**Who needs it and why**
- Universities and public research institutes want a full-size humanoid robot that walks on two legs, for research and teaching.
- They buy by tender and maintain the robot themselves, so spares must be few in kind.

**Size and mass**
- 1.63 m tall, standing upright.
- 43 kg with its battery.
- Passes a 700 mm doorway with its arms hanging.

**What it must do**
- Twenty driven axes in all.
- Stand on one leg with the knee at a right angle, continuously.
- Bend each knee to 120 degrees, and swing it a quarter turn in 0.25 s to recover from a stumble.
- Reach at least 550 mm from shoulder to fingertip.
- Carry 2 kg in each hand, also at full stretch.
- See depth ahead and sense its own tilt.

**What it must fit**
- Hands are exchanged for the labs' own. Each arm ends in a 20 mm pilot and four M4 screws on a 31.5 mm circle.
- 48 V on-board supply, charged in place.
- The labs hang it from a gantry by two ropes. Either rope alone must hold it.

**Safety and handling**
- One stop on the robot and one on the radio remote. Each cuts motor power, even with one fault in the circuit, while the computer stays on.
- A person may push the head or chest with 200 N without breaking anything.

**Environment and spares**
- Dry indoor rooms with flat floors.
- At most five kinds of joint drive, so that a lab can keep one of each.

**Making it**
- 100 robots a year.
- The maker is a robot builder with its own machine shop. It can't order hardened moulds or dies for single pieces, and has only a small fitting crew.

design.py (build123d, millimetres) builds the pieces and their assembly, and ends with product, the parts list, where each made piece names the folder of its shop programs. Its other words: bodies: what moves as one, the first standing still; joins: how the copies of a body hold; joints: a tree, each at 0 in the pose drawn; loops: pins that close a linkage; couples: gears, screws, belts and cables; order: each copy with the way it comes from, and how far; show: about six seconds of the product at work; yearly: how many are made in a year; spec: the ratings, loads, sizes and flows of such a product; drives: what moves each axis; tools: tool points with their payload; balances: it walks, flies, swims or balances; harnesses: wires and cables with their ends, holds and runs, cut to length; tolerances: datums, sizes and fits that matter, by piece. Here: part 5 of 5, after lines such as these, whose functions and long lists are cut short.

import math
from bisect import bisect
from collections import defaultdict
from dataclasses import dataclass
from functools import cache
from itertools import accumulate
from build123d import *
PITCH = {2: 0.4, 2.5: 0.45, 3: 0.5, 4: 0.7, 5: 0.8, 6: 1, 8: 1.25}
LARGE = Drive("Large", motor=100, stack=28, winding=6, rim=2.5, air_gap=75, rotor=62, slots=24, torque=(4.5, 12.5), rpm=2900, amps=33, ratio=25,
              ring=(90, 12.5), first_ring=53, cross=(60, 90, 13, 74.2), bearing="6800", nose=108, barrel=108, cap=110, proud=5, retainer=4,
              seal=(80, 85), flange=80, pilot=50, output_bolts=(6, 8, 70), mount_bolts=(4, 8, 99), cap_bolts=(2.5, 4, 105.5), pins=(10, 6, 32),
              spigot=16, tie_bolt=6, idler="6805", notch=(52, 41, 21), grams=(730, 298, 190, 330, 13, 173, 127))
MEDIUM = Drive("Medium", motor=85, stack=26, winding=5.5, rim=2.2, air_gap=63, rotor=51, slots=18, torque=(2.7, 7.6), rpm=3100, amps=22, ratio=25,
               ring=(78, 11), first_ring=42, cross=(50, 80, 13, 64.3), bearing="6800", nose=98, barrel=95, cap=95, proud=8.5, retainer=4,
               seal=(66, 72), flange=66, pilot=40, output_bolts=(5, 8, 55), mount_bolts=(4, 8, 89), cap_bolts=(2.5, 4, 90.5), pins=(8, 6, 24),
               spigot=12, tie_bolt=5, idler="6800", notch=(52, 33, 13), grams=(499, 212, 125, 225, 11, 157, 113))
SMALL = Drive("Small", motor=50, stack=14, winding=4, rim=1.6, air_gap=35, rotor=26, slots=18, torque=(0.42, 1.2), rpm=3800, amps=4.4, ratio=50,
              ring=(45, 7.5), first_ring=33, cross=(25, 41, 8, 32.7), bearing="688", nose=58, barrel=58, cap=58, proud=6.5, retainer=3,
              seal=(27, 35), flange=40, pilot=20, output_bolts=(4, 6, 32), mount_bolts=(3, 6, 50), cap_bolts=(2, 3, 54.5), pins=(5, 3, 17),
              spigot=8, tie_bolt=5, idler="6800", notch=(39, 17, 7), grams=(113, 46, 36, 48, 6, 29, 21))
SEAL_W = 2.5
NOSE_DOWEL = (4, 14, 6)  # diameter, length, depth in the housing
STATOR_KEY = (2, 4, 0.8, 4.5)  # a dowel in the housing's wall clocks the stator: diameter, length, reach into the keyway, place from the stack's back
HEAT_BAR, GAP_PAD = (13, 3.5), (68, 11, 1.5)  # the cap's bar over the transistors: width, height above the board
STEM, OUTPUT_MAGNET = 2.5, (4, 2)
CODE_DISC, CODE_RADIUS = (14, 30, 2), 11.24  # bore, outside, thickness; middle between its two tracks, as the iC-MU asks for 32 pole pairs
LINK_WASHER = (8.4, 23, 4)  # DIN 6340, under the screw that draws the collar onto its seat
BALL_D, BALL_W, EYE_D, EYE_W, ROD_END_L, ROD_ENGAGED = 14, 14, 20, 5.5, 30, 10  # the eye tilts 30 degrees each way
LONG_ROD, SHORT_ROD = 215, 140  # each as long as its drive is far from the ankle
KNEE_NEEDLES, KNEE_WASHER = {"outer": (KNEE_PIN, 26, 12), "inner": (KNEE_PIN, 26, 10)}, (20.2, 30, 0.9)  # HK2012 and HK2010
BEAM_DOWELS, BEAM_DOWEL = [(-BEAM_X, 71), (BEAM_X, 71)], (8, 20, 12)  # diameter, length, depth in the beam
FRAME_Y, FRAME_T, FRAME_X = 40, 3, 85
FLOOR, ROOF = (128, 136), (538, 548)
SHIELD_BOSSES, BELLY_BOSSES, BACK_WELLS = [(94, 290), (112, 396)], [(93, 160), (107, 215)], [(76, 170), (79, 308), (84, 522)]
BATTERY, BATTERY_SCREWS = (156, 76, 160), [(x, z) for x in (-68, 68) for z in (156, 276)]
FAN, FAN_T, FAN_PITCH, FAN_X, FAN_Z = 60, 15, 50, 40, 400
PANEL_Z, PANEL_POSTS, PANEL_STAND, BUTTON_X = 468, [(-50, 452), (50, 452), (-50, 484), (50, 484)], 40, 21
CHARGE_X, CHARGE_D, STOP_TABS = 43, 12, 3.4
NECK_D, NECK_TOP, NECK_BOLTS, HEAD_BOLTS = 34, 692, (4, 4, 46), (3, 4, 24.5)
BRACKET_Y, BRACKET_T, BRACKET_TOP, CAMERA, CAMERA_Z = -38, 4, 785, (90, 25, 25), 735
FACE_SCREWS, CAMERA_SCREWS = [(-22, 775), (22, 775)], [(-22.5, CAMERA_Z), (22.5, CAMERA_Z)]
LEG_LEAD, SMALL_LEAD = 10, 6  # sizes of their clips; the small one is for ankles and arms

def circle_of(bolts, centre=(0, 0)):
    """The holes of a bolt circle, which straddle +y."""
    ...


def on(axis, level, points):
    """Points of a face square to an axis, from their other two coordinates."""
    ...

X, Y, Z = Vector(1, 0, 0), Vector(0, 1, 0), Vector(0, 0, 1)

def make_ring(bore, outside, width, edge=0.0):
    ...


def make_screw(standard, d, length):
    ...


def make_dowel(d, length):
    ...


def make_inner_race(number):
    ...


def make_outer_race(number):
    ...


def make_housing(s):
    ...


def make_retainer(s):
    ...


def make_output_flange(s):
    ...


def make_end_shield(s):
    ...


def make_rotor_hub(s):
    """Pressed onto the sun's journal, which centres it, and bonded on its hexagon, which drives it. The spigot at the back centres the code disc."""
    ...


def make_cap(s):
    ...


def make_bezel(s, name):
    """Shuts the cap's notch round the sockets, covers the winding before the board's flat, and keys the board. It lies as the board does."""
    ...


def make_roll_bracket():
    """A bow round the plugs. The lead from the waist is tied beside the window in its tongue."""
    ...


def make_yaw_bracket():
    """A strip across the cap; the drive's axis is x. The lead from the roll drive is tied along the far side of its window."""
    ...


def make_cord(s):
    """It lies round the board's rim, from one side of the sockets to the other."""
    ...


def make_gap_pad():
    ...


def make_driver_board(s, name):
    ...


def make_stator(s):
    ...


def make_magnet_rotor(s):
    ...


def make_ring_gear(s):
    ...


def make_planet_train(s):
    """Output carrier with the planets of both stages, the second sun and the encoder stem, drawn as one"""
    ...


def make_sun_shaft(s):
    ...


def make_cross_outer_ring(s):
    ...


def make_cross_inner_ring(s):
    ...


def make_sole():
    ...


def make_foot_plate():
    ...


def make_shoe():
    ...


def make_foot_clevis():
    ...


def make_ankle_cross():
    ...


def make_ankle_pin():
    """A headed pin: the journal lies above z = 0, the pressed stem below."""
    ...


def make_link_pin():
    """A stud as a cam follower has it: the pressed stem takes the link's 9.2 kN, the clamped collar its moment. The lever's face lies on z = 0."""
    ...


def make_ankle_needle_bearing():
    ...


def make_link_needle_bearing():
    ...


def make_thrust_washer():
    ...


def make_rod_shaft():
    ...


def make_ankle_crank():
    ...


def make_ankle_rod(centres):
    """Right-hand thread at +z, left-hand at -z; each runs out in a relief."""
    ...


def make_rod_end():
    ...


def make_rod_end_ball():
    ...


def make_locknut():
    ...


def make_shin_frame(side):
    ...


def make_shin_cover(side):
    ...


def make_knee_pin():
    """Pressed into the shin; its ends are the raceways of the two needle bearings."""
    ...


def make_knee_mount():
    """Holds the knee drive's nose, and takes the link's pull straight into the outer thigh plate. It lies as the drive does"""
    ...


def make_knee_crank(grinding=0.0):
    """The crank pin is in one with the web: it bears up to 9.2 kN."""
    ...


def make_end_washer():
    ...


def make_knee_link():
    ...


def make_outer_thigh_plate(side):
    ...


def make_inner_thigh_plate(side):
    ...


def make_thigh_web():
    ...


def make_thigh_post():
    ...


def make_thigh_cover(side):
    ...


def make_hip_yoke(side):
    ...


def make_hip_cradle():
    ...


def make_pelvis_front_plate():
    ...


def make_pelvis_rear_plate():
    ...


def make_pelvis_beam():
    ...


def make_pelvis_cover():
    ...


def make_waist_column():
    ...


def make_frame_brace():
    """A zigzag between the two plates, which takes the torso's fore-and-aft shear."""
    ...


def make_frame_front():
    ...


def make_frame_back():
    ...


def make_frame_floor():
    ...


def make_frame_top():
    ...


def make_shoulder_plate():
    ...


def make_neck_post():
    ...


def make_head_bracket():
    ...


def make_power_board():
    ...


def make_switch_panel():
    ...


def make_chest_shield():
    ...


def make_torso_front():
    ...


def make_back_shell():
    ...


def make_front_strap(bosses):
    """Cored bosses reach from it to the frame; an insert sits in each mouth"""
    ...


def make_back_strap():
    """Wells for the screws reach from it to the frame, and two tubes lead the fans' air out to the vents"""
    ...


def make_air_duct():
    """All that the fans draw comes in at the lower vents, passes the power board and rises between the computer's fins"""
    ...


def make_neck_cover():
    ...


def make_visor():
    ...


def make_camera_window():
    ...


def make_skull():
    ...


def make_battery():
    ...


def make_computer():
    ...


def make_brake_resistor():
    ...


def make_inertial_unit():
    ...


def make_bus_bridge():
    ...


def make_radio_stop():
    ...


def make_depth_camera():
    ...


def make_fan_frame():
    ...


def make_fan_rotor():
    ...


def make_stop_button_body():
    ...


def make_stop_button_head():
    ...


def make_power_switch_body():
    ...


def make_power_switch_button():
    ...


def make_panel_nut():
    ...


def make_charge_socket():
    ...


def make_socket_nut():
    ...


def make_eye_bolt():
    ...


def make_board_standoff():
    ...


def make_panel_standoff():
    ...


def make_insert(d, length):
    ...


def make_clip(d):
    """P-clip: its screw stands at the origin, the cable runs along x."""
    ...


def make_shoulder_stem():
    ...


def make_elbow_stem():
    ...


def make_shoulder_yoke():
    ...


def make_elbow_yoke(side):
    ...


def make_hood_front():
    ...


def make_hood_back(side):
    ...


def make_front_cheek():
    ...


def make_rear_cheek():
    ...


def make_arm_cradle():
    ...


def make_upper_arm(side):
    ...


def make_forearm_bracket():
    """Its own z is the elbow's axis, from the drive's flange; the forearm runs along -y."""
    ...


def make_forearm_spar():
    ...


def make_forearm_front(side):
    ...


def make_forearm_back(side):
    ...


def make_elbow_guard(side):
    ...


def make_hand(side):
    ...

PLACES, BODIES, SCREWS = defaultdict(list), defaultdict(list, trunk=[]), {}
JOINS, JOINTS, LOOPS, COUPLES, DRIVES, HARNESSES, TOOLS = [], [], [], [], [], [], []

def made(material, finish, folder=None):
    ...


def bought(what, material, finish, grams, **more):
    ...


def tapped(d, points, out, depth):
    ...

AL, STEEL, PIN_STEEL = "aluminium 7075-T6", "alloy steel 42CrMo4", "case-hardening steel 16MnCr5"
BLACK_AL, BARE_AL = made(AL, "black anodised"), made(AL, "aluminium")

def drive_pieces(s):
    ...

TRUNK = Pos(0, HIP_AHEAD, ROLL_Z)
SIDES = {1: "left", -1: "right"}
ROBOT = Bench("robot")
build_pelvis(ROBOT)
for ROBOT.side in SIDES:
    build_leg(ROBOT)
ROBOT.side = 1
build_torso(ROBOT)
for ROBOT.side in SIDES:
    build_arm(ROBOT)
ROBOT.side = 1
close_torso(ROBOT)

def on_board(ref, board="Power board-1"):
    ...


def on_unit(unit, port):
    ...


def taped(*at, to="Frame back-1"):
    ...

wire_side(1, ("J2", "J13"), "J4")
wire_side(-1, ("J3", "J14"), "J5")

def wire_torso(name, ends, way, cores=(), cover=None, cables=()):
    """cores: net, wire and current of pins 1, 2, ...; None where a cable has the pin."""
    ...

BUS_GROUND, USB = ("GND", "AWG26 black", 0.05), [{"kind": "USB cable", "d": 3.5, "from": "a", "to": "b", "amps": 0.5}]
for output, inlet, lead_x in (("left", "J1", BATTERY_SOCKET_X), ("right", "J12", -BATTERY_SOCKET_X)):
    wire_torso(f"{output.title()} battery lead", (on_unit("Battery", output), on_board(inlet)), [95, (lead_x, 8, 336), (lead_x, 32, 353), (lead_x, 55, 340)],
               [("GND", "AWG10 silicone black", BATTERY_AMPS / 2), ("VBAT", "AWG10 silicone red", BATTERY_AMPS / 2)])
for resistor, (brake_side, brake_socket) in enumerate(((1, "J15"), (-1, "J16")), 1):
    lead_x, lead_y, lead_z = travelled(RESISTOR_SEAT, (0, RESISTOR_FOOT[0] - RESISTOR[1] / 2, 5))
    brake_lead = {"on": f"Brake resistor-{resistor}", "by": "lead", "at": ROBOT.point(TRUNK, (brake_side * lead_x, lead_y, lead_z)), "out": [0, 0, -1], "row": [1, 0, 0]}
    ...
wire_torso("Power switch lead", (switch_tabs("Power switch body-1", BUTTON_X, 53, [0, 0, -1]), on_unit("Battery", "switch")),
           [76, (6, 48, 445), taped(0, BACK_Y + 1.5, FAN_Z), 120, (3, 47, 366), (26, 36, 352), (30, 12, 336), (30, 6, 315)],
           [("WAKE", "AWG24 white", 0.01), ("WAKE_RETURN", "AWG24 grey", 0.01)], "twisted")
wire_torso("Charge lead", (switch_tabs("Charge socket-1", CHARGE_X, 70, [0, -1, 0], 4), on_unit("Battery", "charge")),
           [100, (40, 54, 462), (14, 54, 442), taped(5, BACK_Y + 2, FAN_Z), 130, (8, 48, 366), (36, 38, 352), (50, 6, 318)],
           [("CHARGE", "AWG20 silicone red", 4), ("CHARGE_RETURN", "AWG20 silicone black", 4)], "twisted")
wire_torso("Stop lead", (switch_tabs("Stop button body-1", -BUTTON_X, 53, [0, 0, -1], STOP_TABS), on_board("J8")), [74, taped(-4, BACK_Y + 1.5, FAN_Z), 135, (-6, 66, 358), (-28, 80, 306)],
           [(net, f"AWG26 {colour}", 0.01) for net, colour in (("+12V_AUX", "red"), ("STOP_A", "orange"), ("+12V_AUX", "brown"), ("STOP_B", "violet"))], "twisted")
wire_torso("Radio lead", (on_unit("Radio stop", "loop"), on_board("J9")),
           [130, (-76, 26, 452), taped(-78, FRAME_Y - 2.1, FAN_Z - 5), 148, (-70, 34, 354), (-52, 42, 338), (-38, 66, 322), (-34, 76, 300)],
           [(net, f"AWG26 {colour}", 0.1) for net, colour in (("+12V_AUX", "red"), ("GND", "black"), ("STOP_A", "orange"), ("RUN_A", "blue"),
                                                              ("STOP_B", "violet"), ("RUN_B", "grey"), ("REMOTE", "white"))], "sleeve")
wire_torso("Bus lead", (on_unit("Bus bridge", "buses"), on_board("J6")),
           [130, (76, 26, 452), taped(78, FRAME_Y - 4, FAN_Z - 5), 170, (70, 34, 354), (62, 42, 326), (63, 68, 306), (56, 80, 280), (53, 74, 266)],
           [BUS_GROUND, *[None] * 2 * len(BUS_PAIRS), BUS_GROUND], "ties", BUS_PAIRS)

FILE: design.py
wire_torso("Computer lead", (on_unit("Computer", "supply"), on_board("J7")), [175, (-46, 0, 318), (-62, 56, 318), (-66, 82, 292), (-62, 80, 268)],
           [("+12V", "AWG18 silicone red", 4), ("GND", "AWG18 silicone black", 4)], "twisted")
for fan, (fan_side, fan_socket, near_socket) in enumerate(((1, "J10", (35, 74, 296)), (-1, "J11", (-58, 73, 290))), 1):
    fan_lead = {"on": f"Fan frame-{fan}", "by": "lead", "at": ROBOT.point(TRUNK, (fan_side * (FAN_X + 20), FRAME_Y - 8, FAN_Z - FAN / 2)), "out": [0, 0, -1], "row": [1, 0, 0]}
    wire_torso(f"{SIDES[fan_side].title()} fan lead", (fan_lead, on_board(fan_socket)), [115, (fan_side * 58, 44, 352), (fan_side * 52, 66, 335), near_socket],
               [("+12V_AUX", "AWG26 red", 0.14), ("GND", "AWG26 black", 0.14)], "twisted")
wire_torso("Bridge cable", (on_unit("Bus bridge", "usb"), on_unit("Computer", "bridge")), [105, (50, -26, 466), (36, -44, 468)], cables=USB)
wire_torso("Inertial cable", (on_unit("Inertial unit", "usb"), on_unit("Computer", "inertial")), [85], cables=USB)
wire_torso("Camera cable", (on_unit("Depth camera", "usb"), on_unit("Computer", "camera")),
           [205, (0, 0, 715), (0, 0, 680), taped(0, NECK_D / 2 - 4.8, ROOF[1] + 4, to="Neck post-1"), 140, (0, -24, 496)], cables=USB)

# ---------------------------------------------------------------- Pieces
SILVER, BLACK = "#9a9c9e paint", "black paint"


def pair(name, piece):
    return {f"Left {name}": piece, f"Right {name}": piece}


def rod_end(hand):
    name, thread = f"female rod end M6, {hand}-hand, bore 6, wide ball for 30 degrees, 5.7 kN", {"male": False, "d": 6, "pitch": 1, "hand": hand}
    return {f"Rod end {hand[0].upper()}H": bought(name, "zinc steel", "blackened steel", 17, threads=[{**thread, "from": [0, 0, -ROD_END_L], "to": [0, 0, 12 - ROD_END_L]}]),
            f"Rod end ball {hand[0].upper()}H": bought(name, "bearing steel", "chrome", 8),
            f"Locknut {hand[0].upper()}H": bought(f"thin nut M6, {hand}-hand", "zinc steel", "zinc steel", 1.3, threads=[{**thread, "from": [0, 0, 0], "to": [0, 0, 3]}])}


def ankle_rod(centres):
    end = centres / 2 - ROD_END_L + ROD_ENGAGED
    return {**made(STEEL, "blackened steel"),
            "threads": [{"male": True, "d": 6, "pitch": 1, "hand": hand, "from": [0, 0, way * end], "to": [0, 0, way * (end - 15)]} for way, hand in ((1, "right"), (-1, "left"))]}


def standoff(length):
    return bought(f"hexagon standoff M3 x {length}, male-female", "brass", "nickel", round(0.2 * length + 0.2, 1),
                  threads=[{"male": True, "d": 3, "pitch": 0.5, "from": [0, 0, 0], "to": [0, 0, -6]}, *tapped(3, [(0, 0, length)], Z, 6)])


def panel_thread(male, start, end, d=16):
    return [{"male": male, "d": d, "pitch": 1, "from": [0, 0, start], "to": [0, 0, end]}]


FAN_NAME = "axial fan 60 x 60 x 15, 12 V 1.6 W, 28 m3/h"
STOP_NAME = "latching mushroom stop switch for a 16 mm hole, head 30, pull to release, two break contacts, 3 A"
SWITCH_NAME = "latching flush switch for a 16 mm hole, two solder tabs, 3 A"
PIECES = {
    "Visor": made("PA12", BLACK), "Skull": made("PA12", SILVER), "Camera window": made("PC", "black clear"), "Neck cover": made("PA12", BLACK),
    "Chest shield": made("ABS", SILVER), "Torso front": made("ABS", "black plastic"), "Back shell": made("ABS", "black plastic"),
    **{f"{name} strap": made("PA12", "black plastic") for name in ("Shield", "Belly", "Back")}, "Air duct": made("PA12", "black plastic"),
    "Pelvis cover": made("PA12", SILVER), **pair("thigh cover", made("PA12", SILVER)), **pair("shin cover", made("PA12", SILVER)),
    "Shoe": made("PA12", SILVER),
    "Hood front": made("PA12", BLACK), **pair("hood back", made("PA12", BLACK)), **pair("upper arm", made("PA12", BLACK)),
    **pair("elbow guard", made("PA12", BLACK)), **pair("forearm front", made("PA12", SILVER)), **pair("forearm back", made("PA12", SILVER)), **pair("hand", made("PA12", BLACK)),
    "Frame front": made("aluminium 6061-T6", "aluminium"), "Frame back": made("aluminium 6061-T6", "aluminium"), "Frame brace": BARE_AL, "Frame floor": BARE_AL, "Frame top": BARE_AL,
    "Shoulder plate": BLACK_AL, "Neck post": made("aluminium 6061-T6", "aluminium"), "Head bracket": made("aluminium 5052-H32", "aluminium"),
    "Switch panel": made("aluminium 5052-H32", "black anodised"), "Power board": made("FR4", "green"),
    "Roll bracket": made("aluminium 6061-T6", "black anodised"), "Yaw bracket": made("aluminium 6061-T6", "black anodised"),
    "Waist column": BLACK_AL, "Pelvis beam": BLACK_AL, "Pelvis front plate": BLACK_AL, "Pelvis rear plate": BLACK_AL, "Hip cradle": BLACK_AL,
    **pair("hip yoke", BLACK_AL), **pair("outer thigh plate", BLACK_AL), **pair("inner thigh plate", BLACK_AL), "Thigh web": BLACK_AL, "Thigh post": BLACK_AL,
    "Knee mount": BLACK_AL, "Knee driver board": made("FR4", "green"), "Knee bezel": made("PA12", "black plastic"),
    "Knee crank": made(STEEL, "blackened steel"), "End washer": BLACK_AL, "Knee link": BLACK_AL, "Link pin": made(PIN_STEEL, "blackened steel"), "Knee pin": made(PIN_STEEL, "blackened steel"),
    **pair("shin frame", BLACK_AL), "Ankle crank": BARE_AL, "Long rod": ankle_rod(LONG_ROD), "Short rod": ankle_rod(SHORT_ROD),
    "Ankle cross": made(STEEL, "blackened steel"), "Ankle pin": made(PIN_STEEL, "blackened steel"), "Foot clevis": BLACK_AL, "Rod shaft": made(STEEL, "blackened steel"),
    "Foot plate": BLACK_AL, "Sole": made("rubber NR", "black rubber"),
    "Shoulder yoke": BLACK_AL, "Front cheek": BLACK_AL, "Rear cheek": BLACK_AL, "Arm cradle": BLACK_AL, **pair("elbow yoke", BLACK_AL), "Shoulder stem": BLACK_AL, "Elbow stem": BLACK_AL, "Forearm bracket": BLACK_AL, "Forearm spar": BARE_AL,
    **drive_pieces(LARGE), **drive_pieces(MEDIUM), **drive_pieces(SMALL),
    "Rotor code disc": bought("magnetic nonius code disc 30 x 14 x 2, 32 and 31 pole pairs, on a steel back", "steel with bonded ferrite", "blackened steel", 6),
    "Gap pad": bought("self-adhesive thermal gap pad {} x {} x {}, 6 W/mK".format(*GAP_PAD), "silicone", "grey rubber", 3),
    "Output encoder magnet": bought("diametral disc magnet 4 x 2", "neodymium", "nickel", 0.19),
    **{f"Bearing {n} {ring} ring": {"bought": f"BEARING {n}"} for n in ("688", "6800", "6805") for ring in ("outer", "inner")},
    "Outer knee bearing": bought("drawn cup needle bearing HK2012, 20 x 26 x 12, static rating 12.2 kN", "bearing steel", "steel", 14),
    "Inner knee bearing": bought("drawn cup needle bearing HK2010, 20 x 26 x 10, static rating 8.2 kN", "bearing steel", "steel", 12),
    "Ankle needle bearing": bought("drawn cup needle bearing HK1210, 12 x 16 x 10", "bearing steel", "steel", 4.6),
    "Link needle bearing": bought("full-complement drawn cup needle bearing HN1412, 14 x 20 x 12", "bearing steel", "steel", 12),
    "Thrust washer": bought("thrust washer 12.2 x 18 x 0.9", "phosphor bronze", "bronze", 1), "Knee washer": bought("thrust washer {} x {} x {}".format(*KNEE_WASHER), "phosphor bronze", "bronze", 3),
    "Link washer": bought("hardened washer DIN 6340, {} x {} x {}".format(*LINK_WASHER), "steel", "blackened steel", 11),
    **rod_end("right"), **rod_end("left"),
    "Battery": bought("lithium-ion battery 48 V 15 Ah, 13S3P of 21700 power cells, 90 A, 180 A for 1 s, with protection board, thermistor, two outputs with 50 A fuses, switch input and charge input",
                      "lithium-ion cells", "blue plastic", 3300, threads=tapped(4, on("y", -FRAME_Y, BATTERY_SCREWS), -Y, 9)),
    "Computer": bought("x86 motion computer 12 V 45 W, with a heat sink for forced air", "aluminium", "dark grey paint", 580),
    "Brake resistor": bought("flat wirewound brake resistor in an aluminium case, 80 x 40 x 8, 1.2 ohm, 60 W, 600 J a pulse, with leads", "aluminium", "aluminium", 55),
    "Inertial unit": bought("inertial measurement unit, USB 5 V 0.5 W", "aluminium", "orange paint", 45),
    "Bus bridge": bought("USB to CAN FD bridge, four channels, 5 V 1 W", "ABS", "grey plastic", 45),
    "Radio stop": bought("radio remote and stop receiver 12 V 1 W, two safety contacts, serial output", "ABS", "yellow plastic", 50),
    "Depth camera": bought("stereo depth camera 90 x 25 x 25, USB 5 V 2 W", "aluminium", "black paint", 72, threads=tapped(3, on("y", BRACKET_Y - BRACKET_T, CAMERA_SCREWS), Y, 6)),
    "Fan frame": bought(FAN_NAME, "pbt, glass-filled", "black plastic", 24), "Fan rotor": bought(FAN_NAME, "pbt, glass-filled", "dark grey plastic", 17),
    "Stop button body": bought(STOP_NAME, "pa6", "yellow plastic", 10, threads=panel_thread(True, -9.5, -0.5)), "Stop button head": bought(STOP_NAME, "pa6", "red plastic", 6),
    "Power switch body": bought(SWITCH_NAME, "stainless steel 304", "stainless steel", 14, threads=panel_thread(True, -15, 0)),
    "Power switch button": bought(SWITCH_NAME, "stainless steel 304", "stainless steel", 2.3),
    "Panel nut": bought("panel nut M16 x 1", "brass", "nickel", 2.4, threads=panel_thread(False, 0, 3)),
    "Charge socket": bought("circular panel socket GX12, two poles, 5 A", "zinc", "nickel", 6, threads=panel_thread(True, -10, 0, CHARGE_D)),
    "Socket nut": bought("panel nut M12 x 1", "brass", "nickel", 2, threads=panel_thread(False, 0, 3, CHARGE_D)),
    "Eye bolt": bought("eye bolt DIN580 M8, 140 kg, steel C15E, zinc-plated", "forged steel C15E", "zinc steel", 47,
                       threads=[{"male": True, "d": 8, "pitch": PITCH[8], "from": [0, 0, -13], "to": [0, 0, 0]}]),
    "Board standoff": standoff(8), "Panel standoff": standoff(PANEL_STAND),
    **{f"Clip {d}": bought(f"cable clip, closed loop {d} mm, for an M3 screw", "pa6", "black plastic", 0.6) for d in (SMALL_LEAD, LEG_LEAD)},
    **{f"Insert {size}": {"bought": f"INSERT {size}"} for size in ("M3x4", "M4x8")},
    **{f"Dowel {size}": {"bought": f"ISO2338 {size}"} for size in ("2x4", "3x8", "4x8", "4x14", "5x8", "5x12", "8x20")},
    # Screws are class 10.9 with a locking patch, which also seals the through threads of the output flanges; they are listed as plain screws
    **{name: {"bought": "{} M{}x{}".format(*size), "finish": "blackened steel"} for name, size in sorted(SCREWS.items(), key=lambda item: item[1])},
}

if __name__ == "__main__":
    def copies(piece, shape):
        return [shape.moved(at) for at in PLACES[piece]]

    assembly = Compound(children=[
        *copies("Visor", make_visor()),  # Visor
        *copies("Skull", make_skull()),  # Skull
        *copies("Camera window", make_camera_window()),  # Camera window
        *copies("Neck cover", make_neck_cover()),  # Neck cover
        *copies("Chest shield", make_chest_shield()),  # Chest shield
        *copies("Torso front", make_torso_front()),  # Torso front
        *copies("Back shell", make_back_shell()),  # Back shell
        *copies("Shield strap", make_front_strap(SHIELD_BOSSES)),  # Shield strap
        *copies("Belly strap", make_front_strap(BELLY_BOSSES)),  # Belly strap
        *copies("Back strap", make_back_strap()),  # Back strap
        *copies("Air duct", make_air_duct()),  # Air duct
        *copies("Pelvis cover", make_pelvis_cover()),  # Pelvis cover
        *copies("Left thigh cover", make_thigh_cover(1)),  # Left thigh cover
        *copies("Right thigh cover", make_thigh_cover(-1)),  # Right thigh cover
        *copies("Left shin cover", make_shin_cover(1)),  # Left shin cover
        *copies("Right shin cover", make_shin_cover(-1)),  # Right shin cover
        *copies("Shoe", make_shoe()),  # Shoe
        *copies("Hood front", make_hood_front()),  # Hood front
        *copies("Left hood back", make_hood_back(1)),  # Left hood back
        *copies("Right hood back", make_hood_back(-1)),  # Right hood back
        *copies("Left upper arm", make_upper_arm(1)),  # Left upper arm
        *copies("Right upper arm", make_upper_arm(-1)),  # Right upper arm
        *copies("Left elbow guard", make_elbow_guard(1)),  # Left elbow guard
        *copies("Right elbow guard", make_elbow_guard(-1)),  # Right elbow guard
        *copies("Left forearm front", make_forearm_front(1)),  # Left forearm front
        *copies("Right forearm front", make_forearm_front(-1)),  # Right forearm front
        *copies("Left forearm back", make_forearm_back(1)),  # Left forearm back
        *copies("Right forearm back", make_forearm_back(-1)),  # Right forearm back
        *copies("Left hand", make_hand(1)),  # Left hand
        *copies("Right hand", make_hand(-1)),  # Right hand
        *copies("Frame front", make_frame_front()),  # Frame front
        *copies("Frame back", make_frame_back()),  # Frame back
        *copies("Frame brace", make_frame_brace()),  # Frame brace
        *copies("Frame floor", make_frame_floor()),  # Frame floor
        *copies("Frame top", make_frame_top()),  # Frame top
        *copies("Shoulder plate", make_shoulder_plate()),  # Shoulder plate
        *copies("Neck post", make_neck_post()),  # Neck post
        *copies("Head bracket", make_head_bracket()),  # Head bracket
        *copies("Switch panel", make_switch_panel()),  # Switch panel
        *copies("Power board", make_power_board()),  # Power board
        *copies("Roll bracket", make_roll_bracket()),  # Roll bracket
        *copies("Yaw bracket", make_yaw_bracket()),  # Yaw bracket
        *copies("Waist column", make_waist_column()),  # Waist column
        *copies("Pelvis beam", make_pelvis_beam()),  # Pelvis beam
        *copies("Pelvis front plate", make_pelvis_front_plate()),  # Pelvis front plate
        *copies("Pelvis rear plate", make_pelvis_rear_plate()),  # Pelvis rear plate
        *copies("Hip cradle", make_hip_cradle()),  # Hip cradle
        *copies("Left hip yoke", make_hip_yoke(1)),  # Left hip yoke
        *copies("Right hip yoke", make_hip_yoke(-1)),  # Right hip yoke
        *copies("Left outer thigh plate", make_outer_thigh_plate(1)),  # Left outer thigh plate
        *copies("Right outer thigh plate", make_outer_thigh_plate(-1)),  # Right outer thigh plate
        *copies("Left inner thigh plate", make_inner_thigh_plate(1)),  # Left inner thigh plate
        *copies("Right inner thigh plate", make_inner_thigh_plate(-1)),  # Right inner thigh plate
        *copies("Thigh web", make_thigh_web()),  # Thigh web
        *copies("Thigh post", make_thigh_post()),  # Thigh post
        *copies("Knee mount", make_knee_mount()),  # Knee mount
        *copies("Knee driver board", make_driver_board(LARGE, "Knee")),  # Knee driver board
        *copies("Knee bezel", make_bezel(LARGE, "Knee")),  # Knee bezel
        *copies("Knee crank", make_knee_crank()),  # Knee crank
        *copies("End washer", make_end_washer()),  # End washer
        *copies("Knee link", make_knee_link()),  # Knee link
        *copies("Link pin", make_link_pin()),  # Link pin
        *copies("Knee pin", make_knee_pin()),  # Knee pin
        *copies("Left shin frame", make_shin_frame(1)),  # Left shin frame
        *copies("Right shin frame", make_shin_frame(-1)),  # Right shin frame
        *copies("Ankle crank", make_ankle_crank()),  # Ankle crank
        *copies("Long rod", make_ankle_rod(LONG_ROD)),  # Long rod
        *copies("Short rod", make_ankle_rod(SHORT_ROD)),  # Short rod
        *copies("Ankle cross", make_ankle_cross()),  # Ankle cross
        *copies("Ankle pin", make_ankle_pin()),  # Ankle pin
        *copies("Foot clevis", make_foot_clevis()),  # Foot clevis
        *copies("Rod shaft", make_rod_shaft()),  # Rod shaft
        *copies("Foot plate", make_foot_plate()),  # Foot plate
        *copies("Sole", make_sole()),  # Sole
        *copies("Shoulder yoke", make_shoulder_yoke()),  # Shoulder yoke
        *copies("Front cheek", make_front_cheek()),  # Front cheek
        *copies("Rear cheek", make_rear_cheek()),  # Rear cheek
        *copies("Arm cradle", make_arm_cradle()),  # Arm cradle
        *copies("Left elbow yoke", make_elbow_yoke(1)),  # Left elbow yoke
        *copies("Right elbow yoke", make_elbow_yoke(-1)),  # Right elbow yoke
        *copies("Shoulder stem", make_shoulder_stem()),  # Shoulder stem
        *copies("Elbow stem", make_elbow_stem()),  # Elbow stem
        *copies("Forearm bracket", make_forearm_bracket()),  # Forearm bracket
        *copies("Forearm spar", make_forearm_spar()),  # Forearm spar
        *copies("Large housing", make_housing(LARGE)),  # Large housing
        *copies("Large retainer", make_retainer(LARGE)),  # Large retainer
        *copies("Large output flange", make_output_flange(LARGE)),  # Large output flange
        *copies("Large cap", make_cap(LARGE)),  # Large cap
        *copies("Large end shield", make_end_shield(LARGE)),  # Large end shield
        *copies("Large rotor hub", make_rotor_hub(LARGE)),  # Large rotor hub
        *copies("Large driver board", make_driver_board(LARGE, "Large")),  # Large driver board
        *copies("Large bezel", make_bezel(LARGE, "Large")),  # Large bezel
        *copies("Large board cord", make_cord(LARGE)),  # Large board cord
        *copies("Large stator", make_stator(LARGE)),  # Large stator
        *copies("Large magnet rotor", make_magnet_rotor(LARGE)),  # Large magnet rotor
        *copies("Large ring gear", make_ring_gear(LARGE)),  # Large ring gear
        *copies("Large planet train", make_planet_train(LARGE)),  # Large planet train
        *copies("Large sun shaft", make_sun_shaft(LARGE)),  # Large sun shaft
        *copies("Large output bearing outer ring", make_cross_outer_ring(LARGE)),  # Large output bearing outer ring
        *copies("Large output bearing inner ring", make_cross_inner_ring(LARGE)),  # Large output bearing inner ring
        *copies("Large lip seal", make_ring(*LARGE.seal, SEAL_W)),  # Large lip seal
        *copies("Medium housing", make_housing(MEDIUM)),  # Medium housing
        *copies("Medium retainer", make_retainer(MEDIUM)),  # Medium retainer
        *copies("Medium output flange", make_output_flange(MEDIUM)),  # Medium output flange
        *copies("Medium cap", make_cap(MEDIUM)),  # Medium cap
        *copies("Medium end shield", make_end_shield(MEDIUM)),  # Medium end shield
        *copies("Medium rotor hub", make_rotor_hub(MEDIUM)),  # Medium rotor hub
        *copies("Medium driver board", make_driver_board(MEDIUM, "Medium")),  # Medium driver board
        *copies("Medium bezel", make_bezel(MEDIUM, "Medium")),  # Medium bezel
        *copies("Medium board cord", make_cord(MEDIUM)),  # Medium board cord
        *copies("Medium stator", make_stator(MEDIUM)),  # Medium stator
        *copies("Medium magnet rotor", make_magnet_rotor(MEDIUM)),  # Medium magnet rotor
        *copies("Medium ring gear", make_ring_gear(MEDIUM)),  # Medium ring gear
        *copies("Medium planet train", make_planet_train(MEDIUM)),  # Medium planet train
        *copies("Medium sun shaft", make_sun_shaft(MEDIUM)),  # Medium sun shaft
        *copies("Medium output bearing outer ring", make_cross_outer_ring(MEDIUM)),  # Medium output bearing outer ring
        *copies("Medium output bearing inner ring", make_cross_inner_ring(MEDIUM)),  # Medium output bearing inner ring
        *copies("Medium lip seal", make_ring(*MEDIUM.seal, SEAL_W)),  # Medium lip seal
        *copies("Small housing", make_housing(SMALL)),  # Small housing
        *copies("Small retainer", make_retainer(SMALL)),  # Small retainer
        *copies("Small output flange", make_output_flange(SMALL)),  # Small output flange
        *copies("Small cap", make_cap(SMALL)),  # Small cap
        *copies("Small end shield", make_end_shield(SMALL)),  # Small end shield
        *copies("Small rotor hub", make_rotor_hub(SMALL)),  # Small rotor hub
        *copies("Small driver board", make_driver_board(SMALL, "Small")),  # Small driver board
        *copies("Small bezel", make_bezel(SMALL, "Small")),  # Small bezel
        *copies("Small board cord", make_cord(SMALL)),  # Small board cord
        *copies("Small stator", make_stator(SMALL)),  # Small stator
        *copies("Small magnet rotor", make_magnet_rotor(SMALL)),  # Small magnet rotor
        *copies("Small ring gear", make_ring_gear(SMALL)),  # Small ring gear
        *copies("Small planet train", make_planet_train(SMALL)),  # Small planet train
        *copies("Small sun shaft", make_sun_shaft(SMALL)),  # Small sun shaft
        *copies("Small output bearing outer ring", make_cross_outer_ring(SMALL)),  # Small output bearing outer ring
        *copies("Small output bearing inner ring", make_cross_inner_ring(SMALL)),  # Small output bearing inner ring
        *copies("Small lip seal", make_ring(*SMALL.seal, SEAL_W)),  # Small lip seal
        *copies("Rotor code disc", make_ring(*CODE_DISC)),  # Rotor code disc
        *copies("Gap pad", make_gap_pad()),  # Gap pad
        *copies("Output encoder magnet", make_ring(0, *OUTPUT_MAGNET)),  # Output encoder magnet
        *copies("Bearing 688 outer ring", make_outer_race("688")),  # Bearing 688 outer ring
        *copies("Bearing 688 inner ring", make_inner_race("688")),  # Bearing 688 inner ring
        *copies("Bearing 6800 outer ring", make_outer_race("6800")),  # Bearing 6800 outer ring
        *copies("Bearing 6800 inner ring", make_inner_race("6800")),  # Bearing 6800 inner ring
        *copies("Bearing 6805 outer ring", make_outer_race("6805")),  # Bearing 6805 outer ring
        *copies("Bearing 6805 inner ring", make_inner_race("6805")),  # Bearing 6805 inner ring

        *copies("Outer knee bearing", make_ring(*KNEE_NEEDLES["outer"], 0.3)),  # Outer knee bearing
        *copies("Inner knee bearing", make_ring(*KNEE_NEEDLES["inner"], 0.3)),  # Inner knee bearing
        *copies("Ankle needle bearing", make_ankle_needle_bearing()),  # Ankle needle bearing
        *copies("Link needle bearing", make_link_needle_bearing()),  # Link needle bearing
        *copies("Thrust washer", make_thrust_washer()),  # Thrust washer
        *copies("Knee washer", make_ring(*KNEE_WASHER)),  # Knee washer
        *copies("Link washer", make_ring(*LINK_WASHER)),  # Link washer
        *copies("Rod end RH", make_rod_end()),  # Rod end RH
        *copies("Rod end ball RH", make_rod_end_ball()),  # Rod end ball RH
        *copies("Locknut RH", make_locknut()),  # Locknut RH
        *copies("Rod end LH", make_rod_end()),  # Rod end LH
        *copies("Rod end ball LH", make_rod_end_ball()),  # Rod end ball LH
        *copies("Locknut LH", make_locknut()),  # Locknut LH
        *copies("Battery", make_battery()),  # Battery
        *copies("Computer", make_computer()),  # Computer
        *copies("Brake resistor", make_brake_resistor()),  # Brake resistor
        *copies("Inertial unit", make_inertial_unit()),  # Inertial unit
        *copies("Bus bridge", make_bus_bridge()),  # Bus bridge
        *copies("Radio stop", make_radio_stop()),  # Radio stop
        *copies("Depth camera", make_depth_camera()),  # Depth camera
        *copies("Fan frame", make_fan_frame()),  # Fan frame
        *copies("Fan rotor", make_fan_rotor()),  # Fan rotor
        *copies("Stop button body", make_stop_button_body()),  # Stop button body
        *copies("Stop button head", make_stop_button_head()),  # Stop button head
        *copies("Power switch body", make_power_switch_body()),  # Power switch body
        *copies("Power switch button", make_power_switch_button()),  # Power switch button
        *copies("Panel nut", make_panel_nut()),  # Panel nut
        *copies("Charge socket", make_charge_socket()),  # Charge socket
        *copies("Socket nut", make_socket_nut()),  # Socket nut
        *copies("Eye bolt", make_eye_bolt()),  # Eye bolt
        *copies("Board standoff", make_board_standoff()),  # Board standoff
        *copies("Panel standoff", make_panel_standoff()),  # Panel standoff
        *copies("Clip 6", make_clip(SMALL_LEAD)),  # Clip 6
        *copies("Clip 10", make_clip(LEG_LEAD)),  # Clip 10
        *copies("Insert M3x4", make_insert(3, 4)),  # Insert M3x4
        *copies("Insert M4x8", make_insert(4, 8)),  # Insert M4x8
        *copies("Dowel 2x4", make_dowel(*STATOR_KEY[:2])),  # Dowel 2x4
        *copies("Dowel 3x8", make_dowel(3, 8)),  # Dowel 3x8
        *copies("Dowel 4x8", make_dowel(4, 8)),  # Dowel 4x8
        *copies("Dowel 4x14", make_dowel(*NOSE_DOWEL[:2])),  # Dowel 4x14
        *copies("Dowel 5x8", make_dowel(5, 8)),  # Dowel 5x8
        *copies("Dowel 5x12", make_dowel(5, 12)),  # Dowel 5x12
        *copies("Dowel 8x20", make_dowel(*BEAM_DOWEL[:2])),  # Dowel 8x20
        *copies("Countersunk screw M3x8", make_screw("ISO10642", 3, 8)),  # Countersunk screw M3x8
        *copies("Countersunk screw M3x10", make_screw("ISO10642", 3, 10)),  # Countersunk screw M3x10
        *copies("Countersunk screw M3x12", make_screw("ISO10642", 3, 12)),  # Countersunk screw M3x12
        *copies("Countersunk screw M3x16", make_screw("ISO10642", 3, 16)),  # Countersunk screw M3x16
        *copies("Countersunk screw M4x8", make_screw("ISO10642", 4, 8)),  # Countersunk screw M4x8
        *copies("Countersunk screw M4x10", make_screw("ISO10642", 4, 10)),  # Countersunk screw M4x10
        *copies("Countersunk screw M4x12", make_screw("ISO10642", 4, 12)),  # Countersunk screw M4x12
        *copies("Countersunk screw M4x16", make_screw("ISO10642", 4, 16)),  # Countersunk screw M4x16
        *copies("Countersunk screw M4x20", make_screw("ISO10642", 4, 20)),  # Countersunk screw M4x20
        *copies("Countersunk screw M5x16", make_screw("ISO10642", 5, 16)),  # Countersunk screw M5x16
        *copies("Countersunk screw M5x20", make_screw("ISO10642", 5, 20)),  # Countersunk screw M5x20
        *copies("Countersunk screw M6x14", make_screw("ISO10642", 6, 14)),  # Countersunk screw M6x14
        *copies("Countersunk screw M6x16", make_screw("ISO10642", 6, 16)),  # Countersunk screw M6x16
        *copies("Countersunk screw M6x20", make_screw("ISO10642", 6, 20)),  # Countersunk screw M6x20
        *copies("Countersunk screw M8x25", make_screw("ISO10642", 8, 25)),  # Countersunk screw M8x25
        *copies("Cap screw M2x8", make_screw("ISO4762", 2, 8)),  # Cap screw M2x8
        *copies("Cap screw M2.5x8", make_screw("ISO4762", 2.5, 8)),  # Cap screw M2.5x8
        *copies("Cap screw M2.5x12", make_screw("ISO4762", 2.5, 12)),  # Cap screw M2.5x12
        *copies("Cap screw M3x10", make_screw("ISO4762", 3, 10)),  # Cap screw M3x10
        *copies("Cap screw M3x20", make_screw("ISO4762", 3, 20)),  # Cap screw M3x20
        *copies("Cap screw M3x30", make_screw("ISO4762", 3, 30)),  # Cap screw M3x30
        *copies("Cap screw M4x12", make_screw("ISO4762", 4, 12)),  # Cap screw M4x12
        *copies("Cap screw M4x40", make_screw("ISO4762", 4, 40)),  # Cap screw M4x40
        *copies("Cap screw M5x10", make_screw("ISO4762", 5, 10)),  # Cap screw M5x10
        *copies("Cap screw M5x16", make_screw("ISO4762", 5, 16)),  # Cap screw M5x16
        *copies("Cap screw M5x20", make_screw("ISO4762", 5, 20)),  # Cap screw M5x20
        *copies("Cap screw M5x25", make_screw("ISO4762", 5, 25)),  # Cap screw M5x25
        *copies("Cap screw M5x30", make_screw("ISO4762", 5, 30)),  # Cap screw M5x30
        *copies("Cap screw M6x14", make_screw("ISO4762", 6, 14)),  # Cap screw M6x14
        *copies("Cap screw M6x16", make_screw("ISO4762", 6, 16)),  # Cap screw M6x16
        *copies("Cap screw M8x14", make_screw("ISO4762", 8, 14)),  # Cap screw M8x14
        *copies("Cap screw M8x25", make_screw("ISO4762", 8, 25)),  # Cap screw M8x25
        *copies("Button screw M3x6", make_screw("ISO7380", 3, 6)),  # Button screw M3x6
        *copies("Button screw M3x8", make_screw("ISO7380", 3, 8)),  # Button screw M3x8
        *copies("Button screw M4x10", make_screw("ISO7380", 4, 10)),  # Button screw M4x10
        *copies("Button screw M4x12", make_screw("ISO7380", 4, 12)),  # Button screw M4x12
        *copies("Button screw M6x22", make_screw("ISO7380", 6, 22)),  # Button screw M6x22
        *copies("Button screw M6x25", make_screw("ISO7380", 6, 25)),  # Button screw M6x25
    ])


def stance(left, right, arms, **more):
    """A pose of the show. Legs: hip pitch, knee, ankle pitch. Arms: shoulder pitch, shoulder roll, yaw, elbow, for the left and the right."""
    move = {f"{n} {joint}": v for n, leg in (("left", left), ("right", right)) for joint, v in zip(("hip pitch", "knee", "ankle pitch"), leg)}
    move |= {f"{n} {joint}": v for n, arm in zip(("left", "right"), arms) for joint, v in zip(("shoulder pitch", "shoulder roll", "arm yaw", "elbow"), arm)}
    return move | {f"{n} {joint}": more.get(f"{n}_{joint.replace(' ', '_')}", 0) for n in ("left", "right") for joint in ("hip roll", "hip yaw", "ankle roll")}


STAND, STEP, HANG, FORE, AFT = (0, 0, 0), (45, 70, 12), (0, 0, 0, 0), (35, 4, 0, 70), (-30, 4, 0, 35)

product = {
    "name": "Walker Tien Kung humanoid robot",
    "yearly": 100,
    "pieces": {name: {**piece, "folder": name.lower().replace(" ", "_")} if "folder" in piece else piece for name, piece in PIECES.items()},
    "bodies": BODIES, "joins": JOINS, "joints": JOINTS, "loops": LOOPS, "couples": COUPLES, "drives": DRIVES, "tools": TOOLS, "harnesses": HARNESSES,
    "order": ROBOT.steps,
    "tolerances": {f"{s.name} output flange": {"general": "ISO 2768-mK", "datums": [[s.cross[0] / 2 + 2, 0, s.z_bearing], [0, 0, s.z_carrier + 2]],
                                               "features": [{"at": at, "size": "H7", "position": 0.02} for at in on("z", s.z_carrier + 4, circle_of(s.pins))]}
                   for s in (LARGE, MEDIUM)},
    "balances": True,
    "show": [
        {"move": stance(STEP, STAND, (AFT, FORE)), "seconds": 0.8},
        {"move": stance(STAND, STAND, (HANG, HANG)), "seconds": 0.6},
        {"move": stance(STAND, STEP, (FORE, AFT)), "seconds": 0.8},
        {"move": stance(STAND, STAND, (HANG, HANG)), "seconds": 0.6},
        {"move": stance((15, 30, -12), STAND, ((0, 40, 0, 20), (0, 85, 90, 95)), left_hip_roll=22, left_hip_yaw=25, left_ankle_roll=-14), "seconds": 1.1},
        {"move": stance(STAND, STAND, ((0, 60, 45, 50), (0, 85, 90, 45))), "seconds": 0.6},
        {"move": stance(STAND, (15, 30, -12), ((0, 85, 90, 95), (0, 40, 0, 20)), right_hip_roll=22, right_hip_yaw=25, right_ankle_roll=-14), "seconds": 0.9},
        {"move": stance(STAND, STAND, (HANG, HANG)), "seconds": 1},
    ],
    "spec": {"size": [None, None, 1590], "grams": 43000, "volts": 48},
}
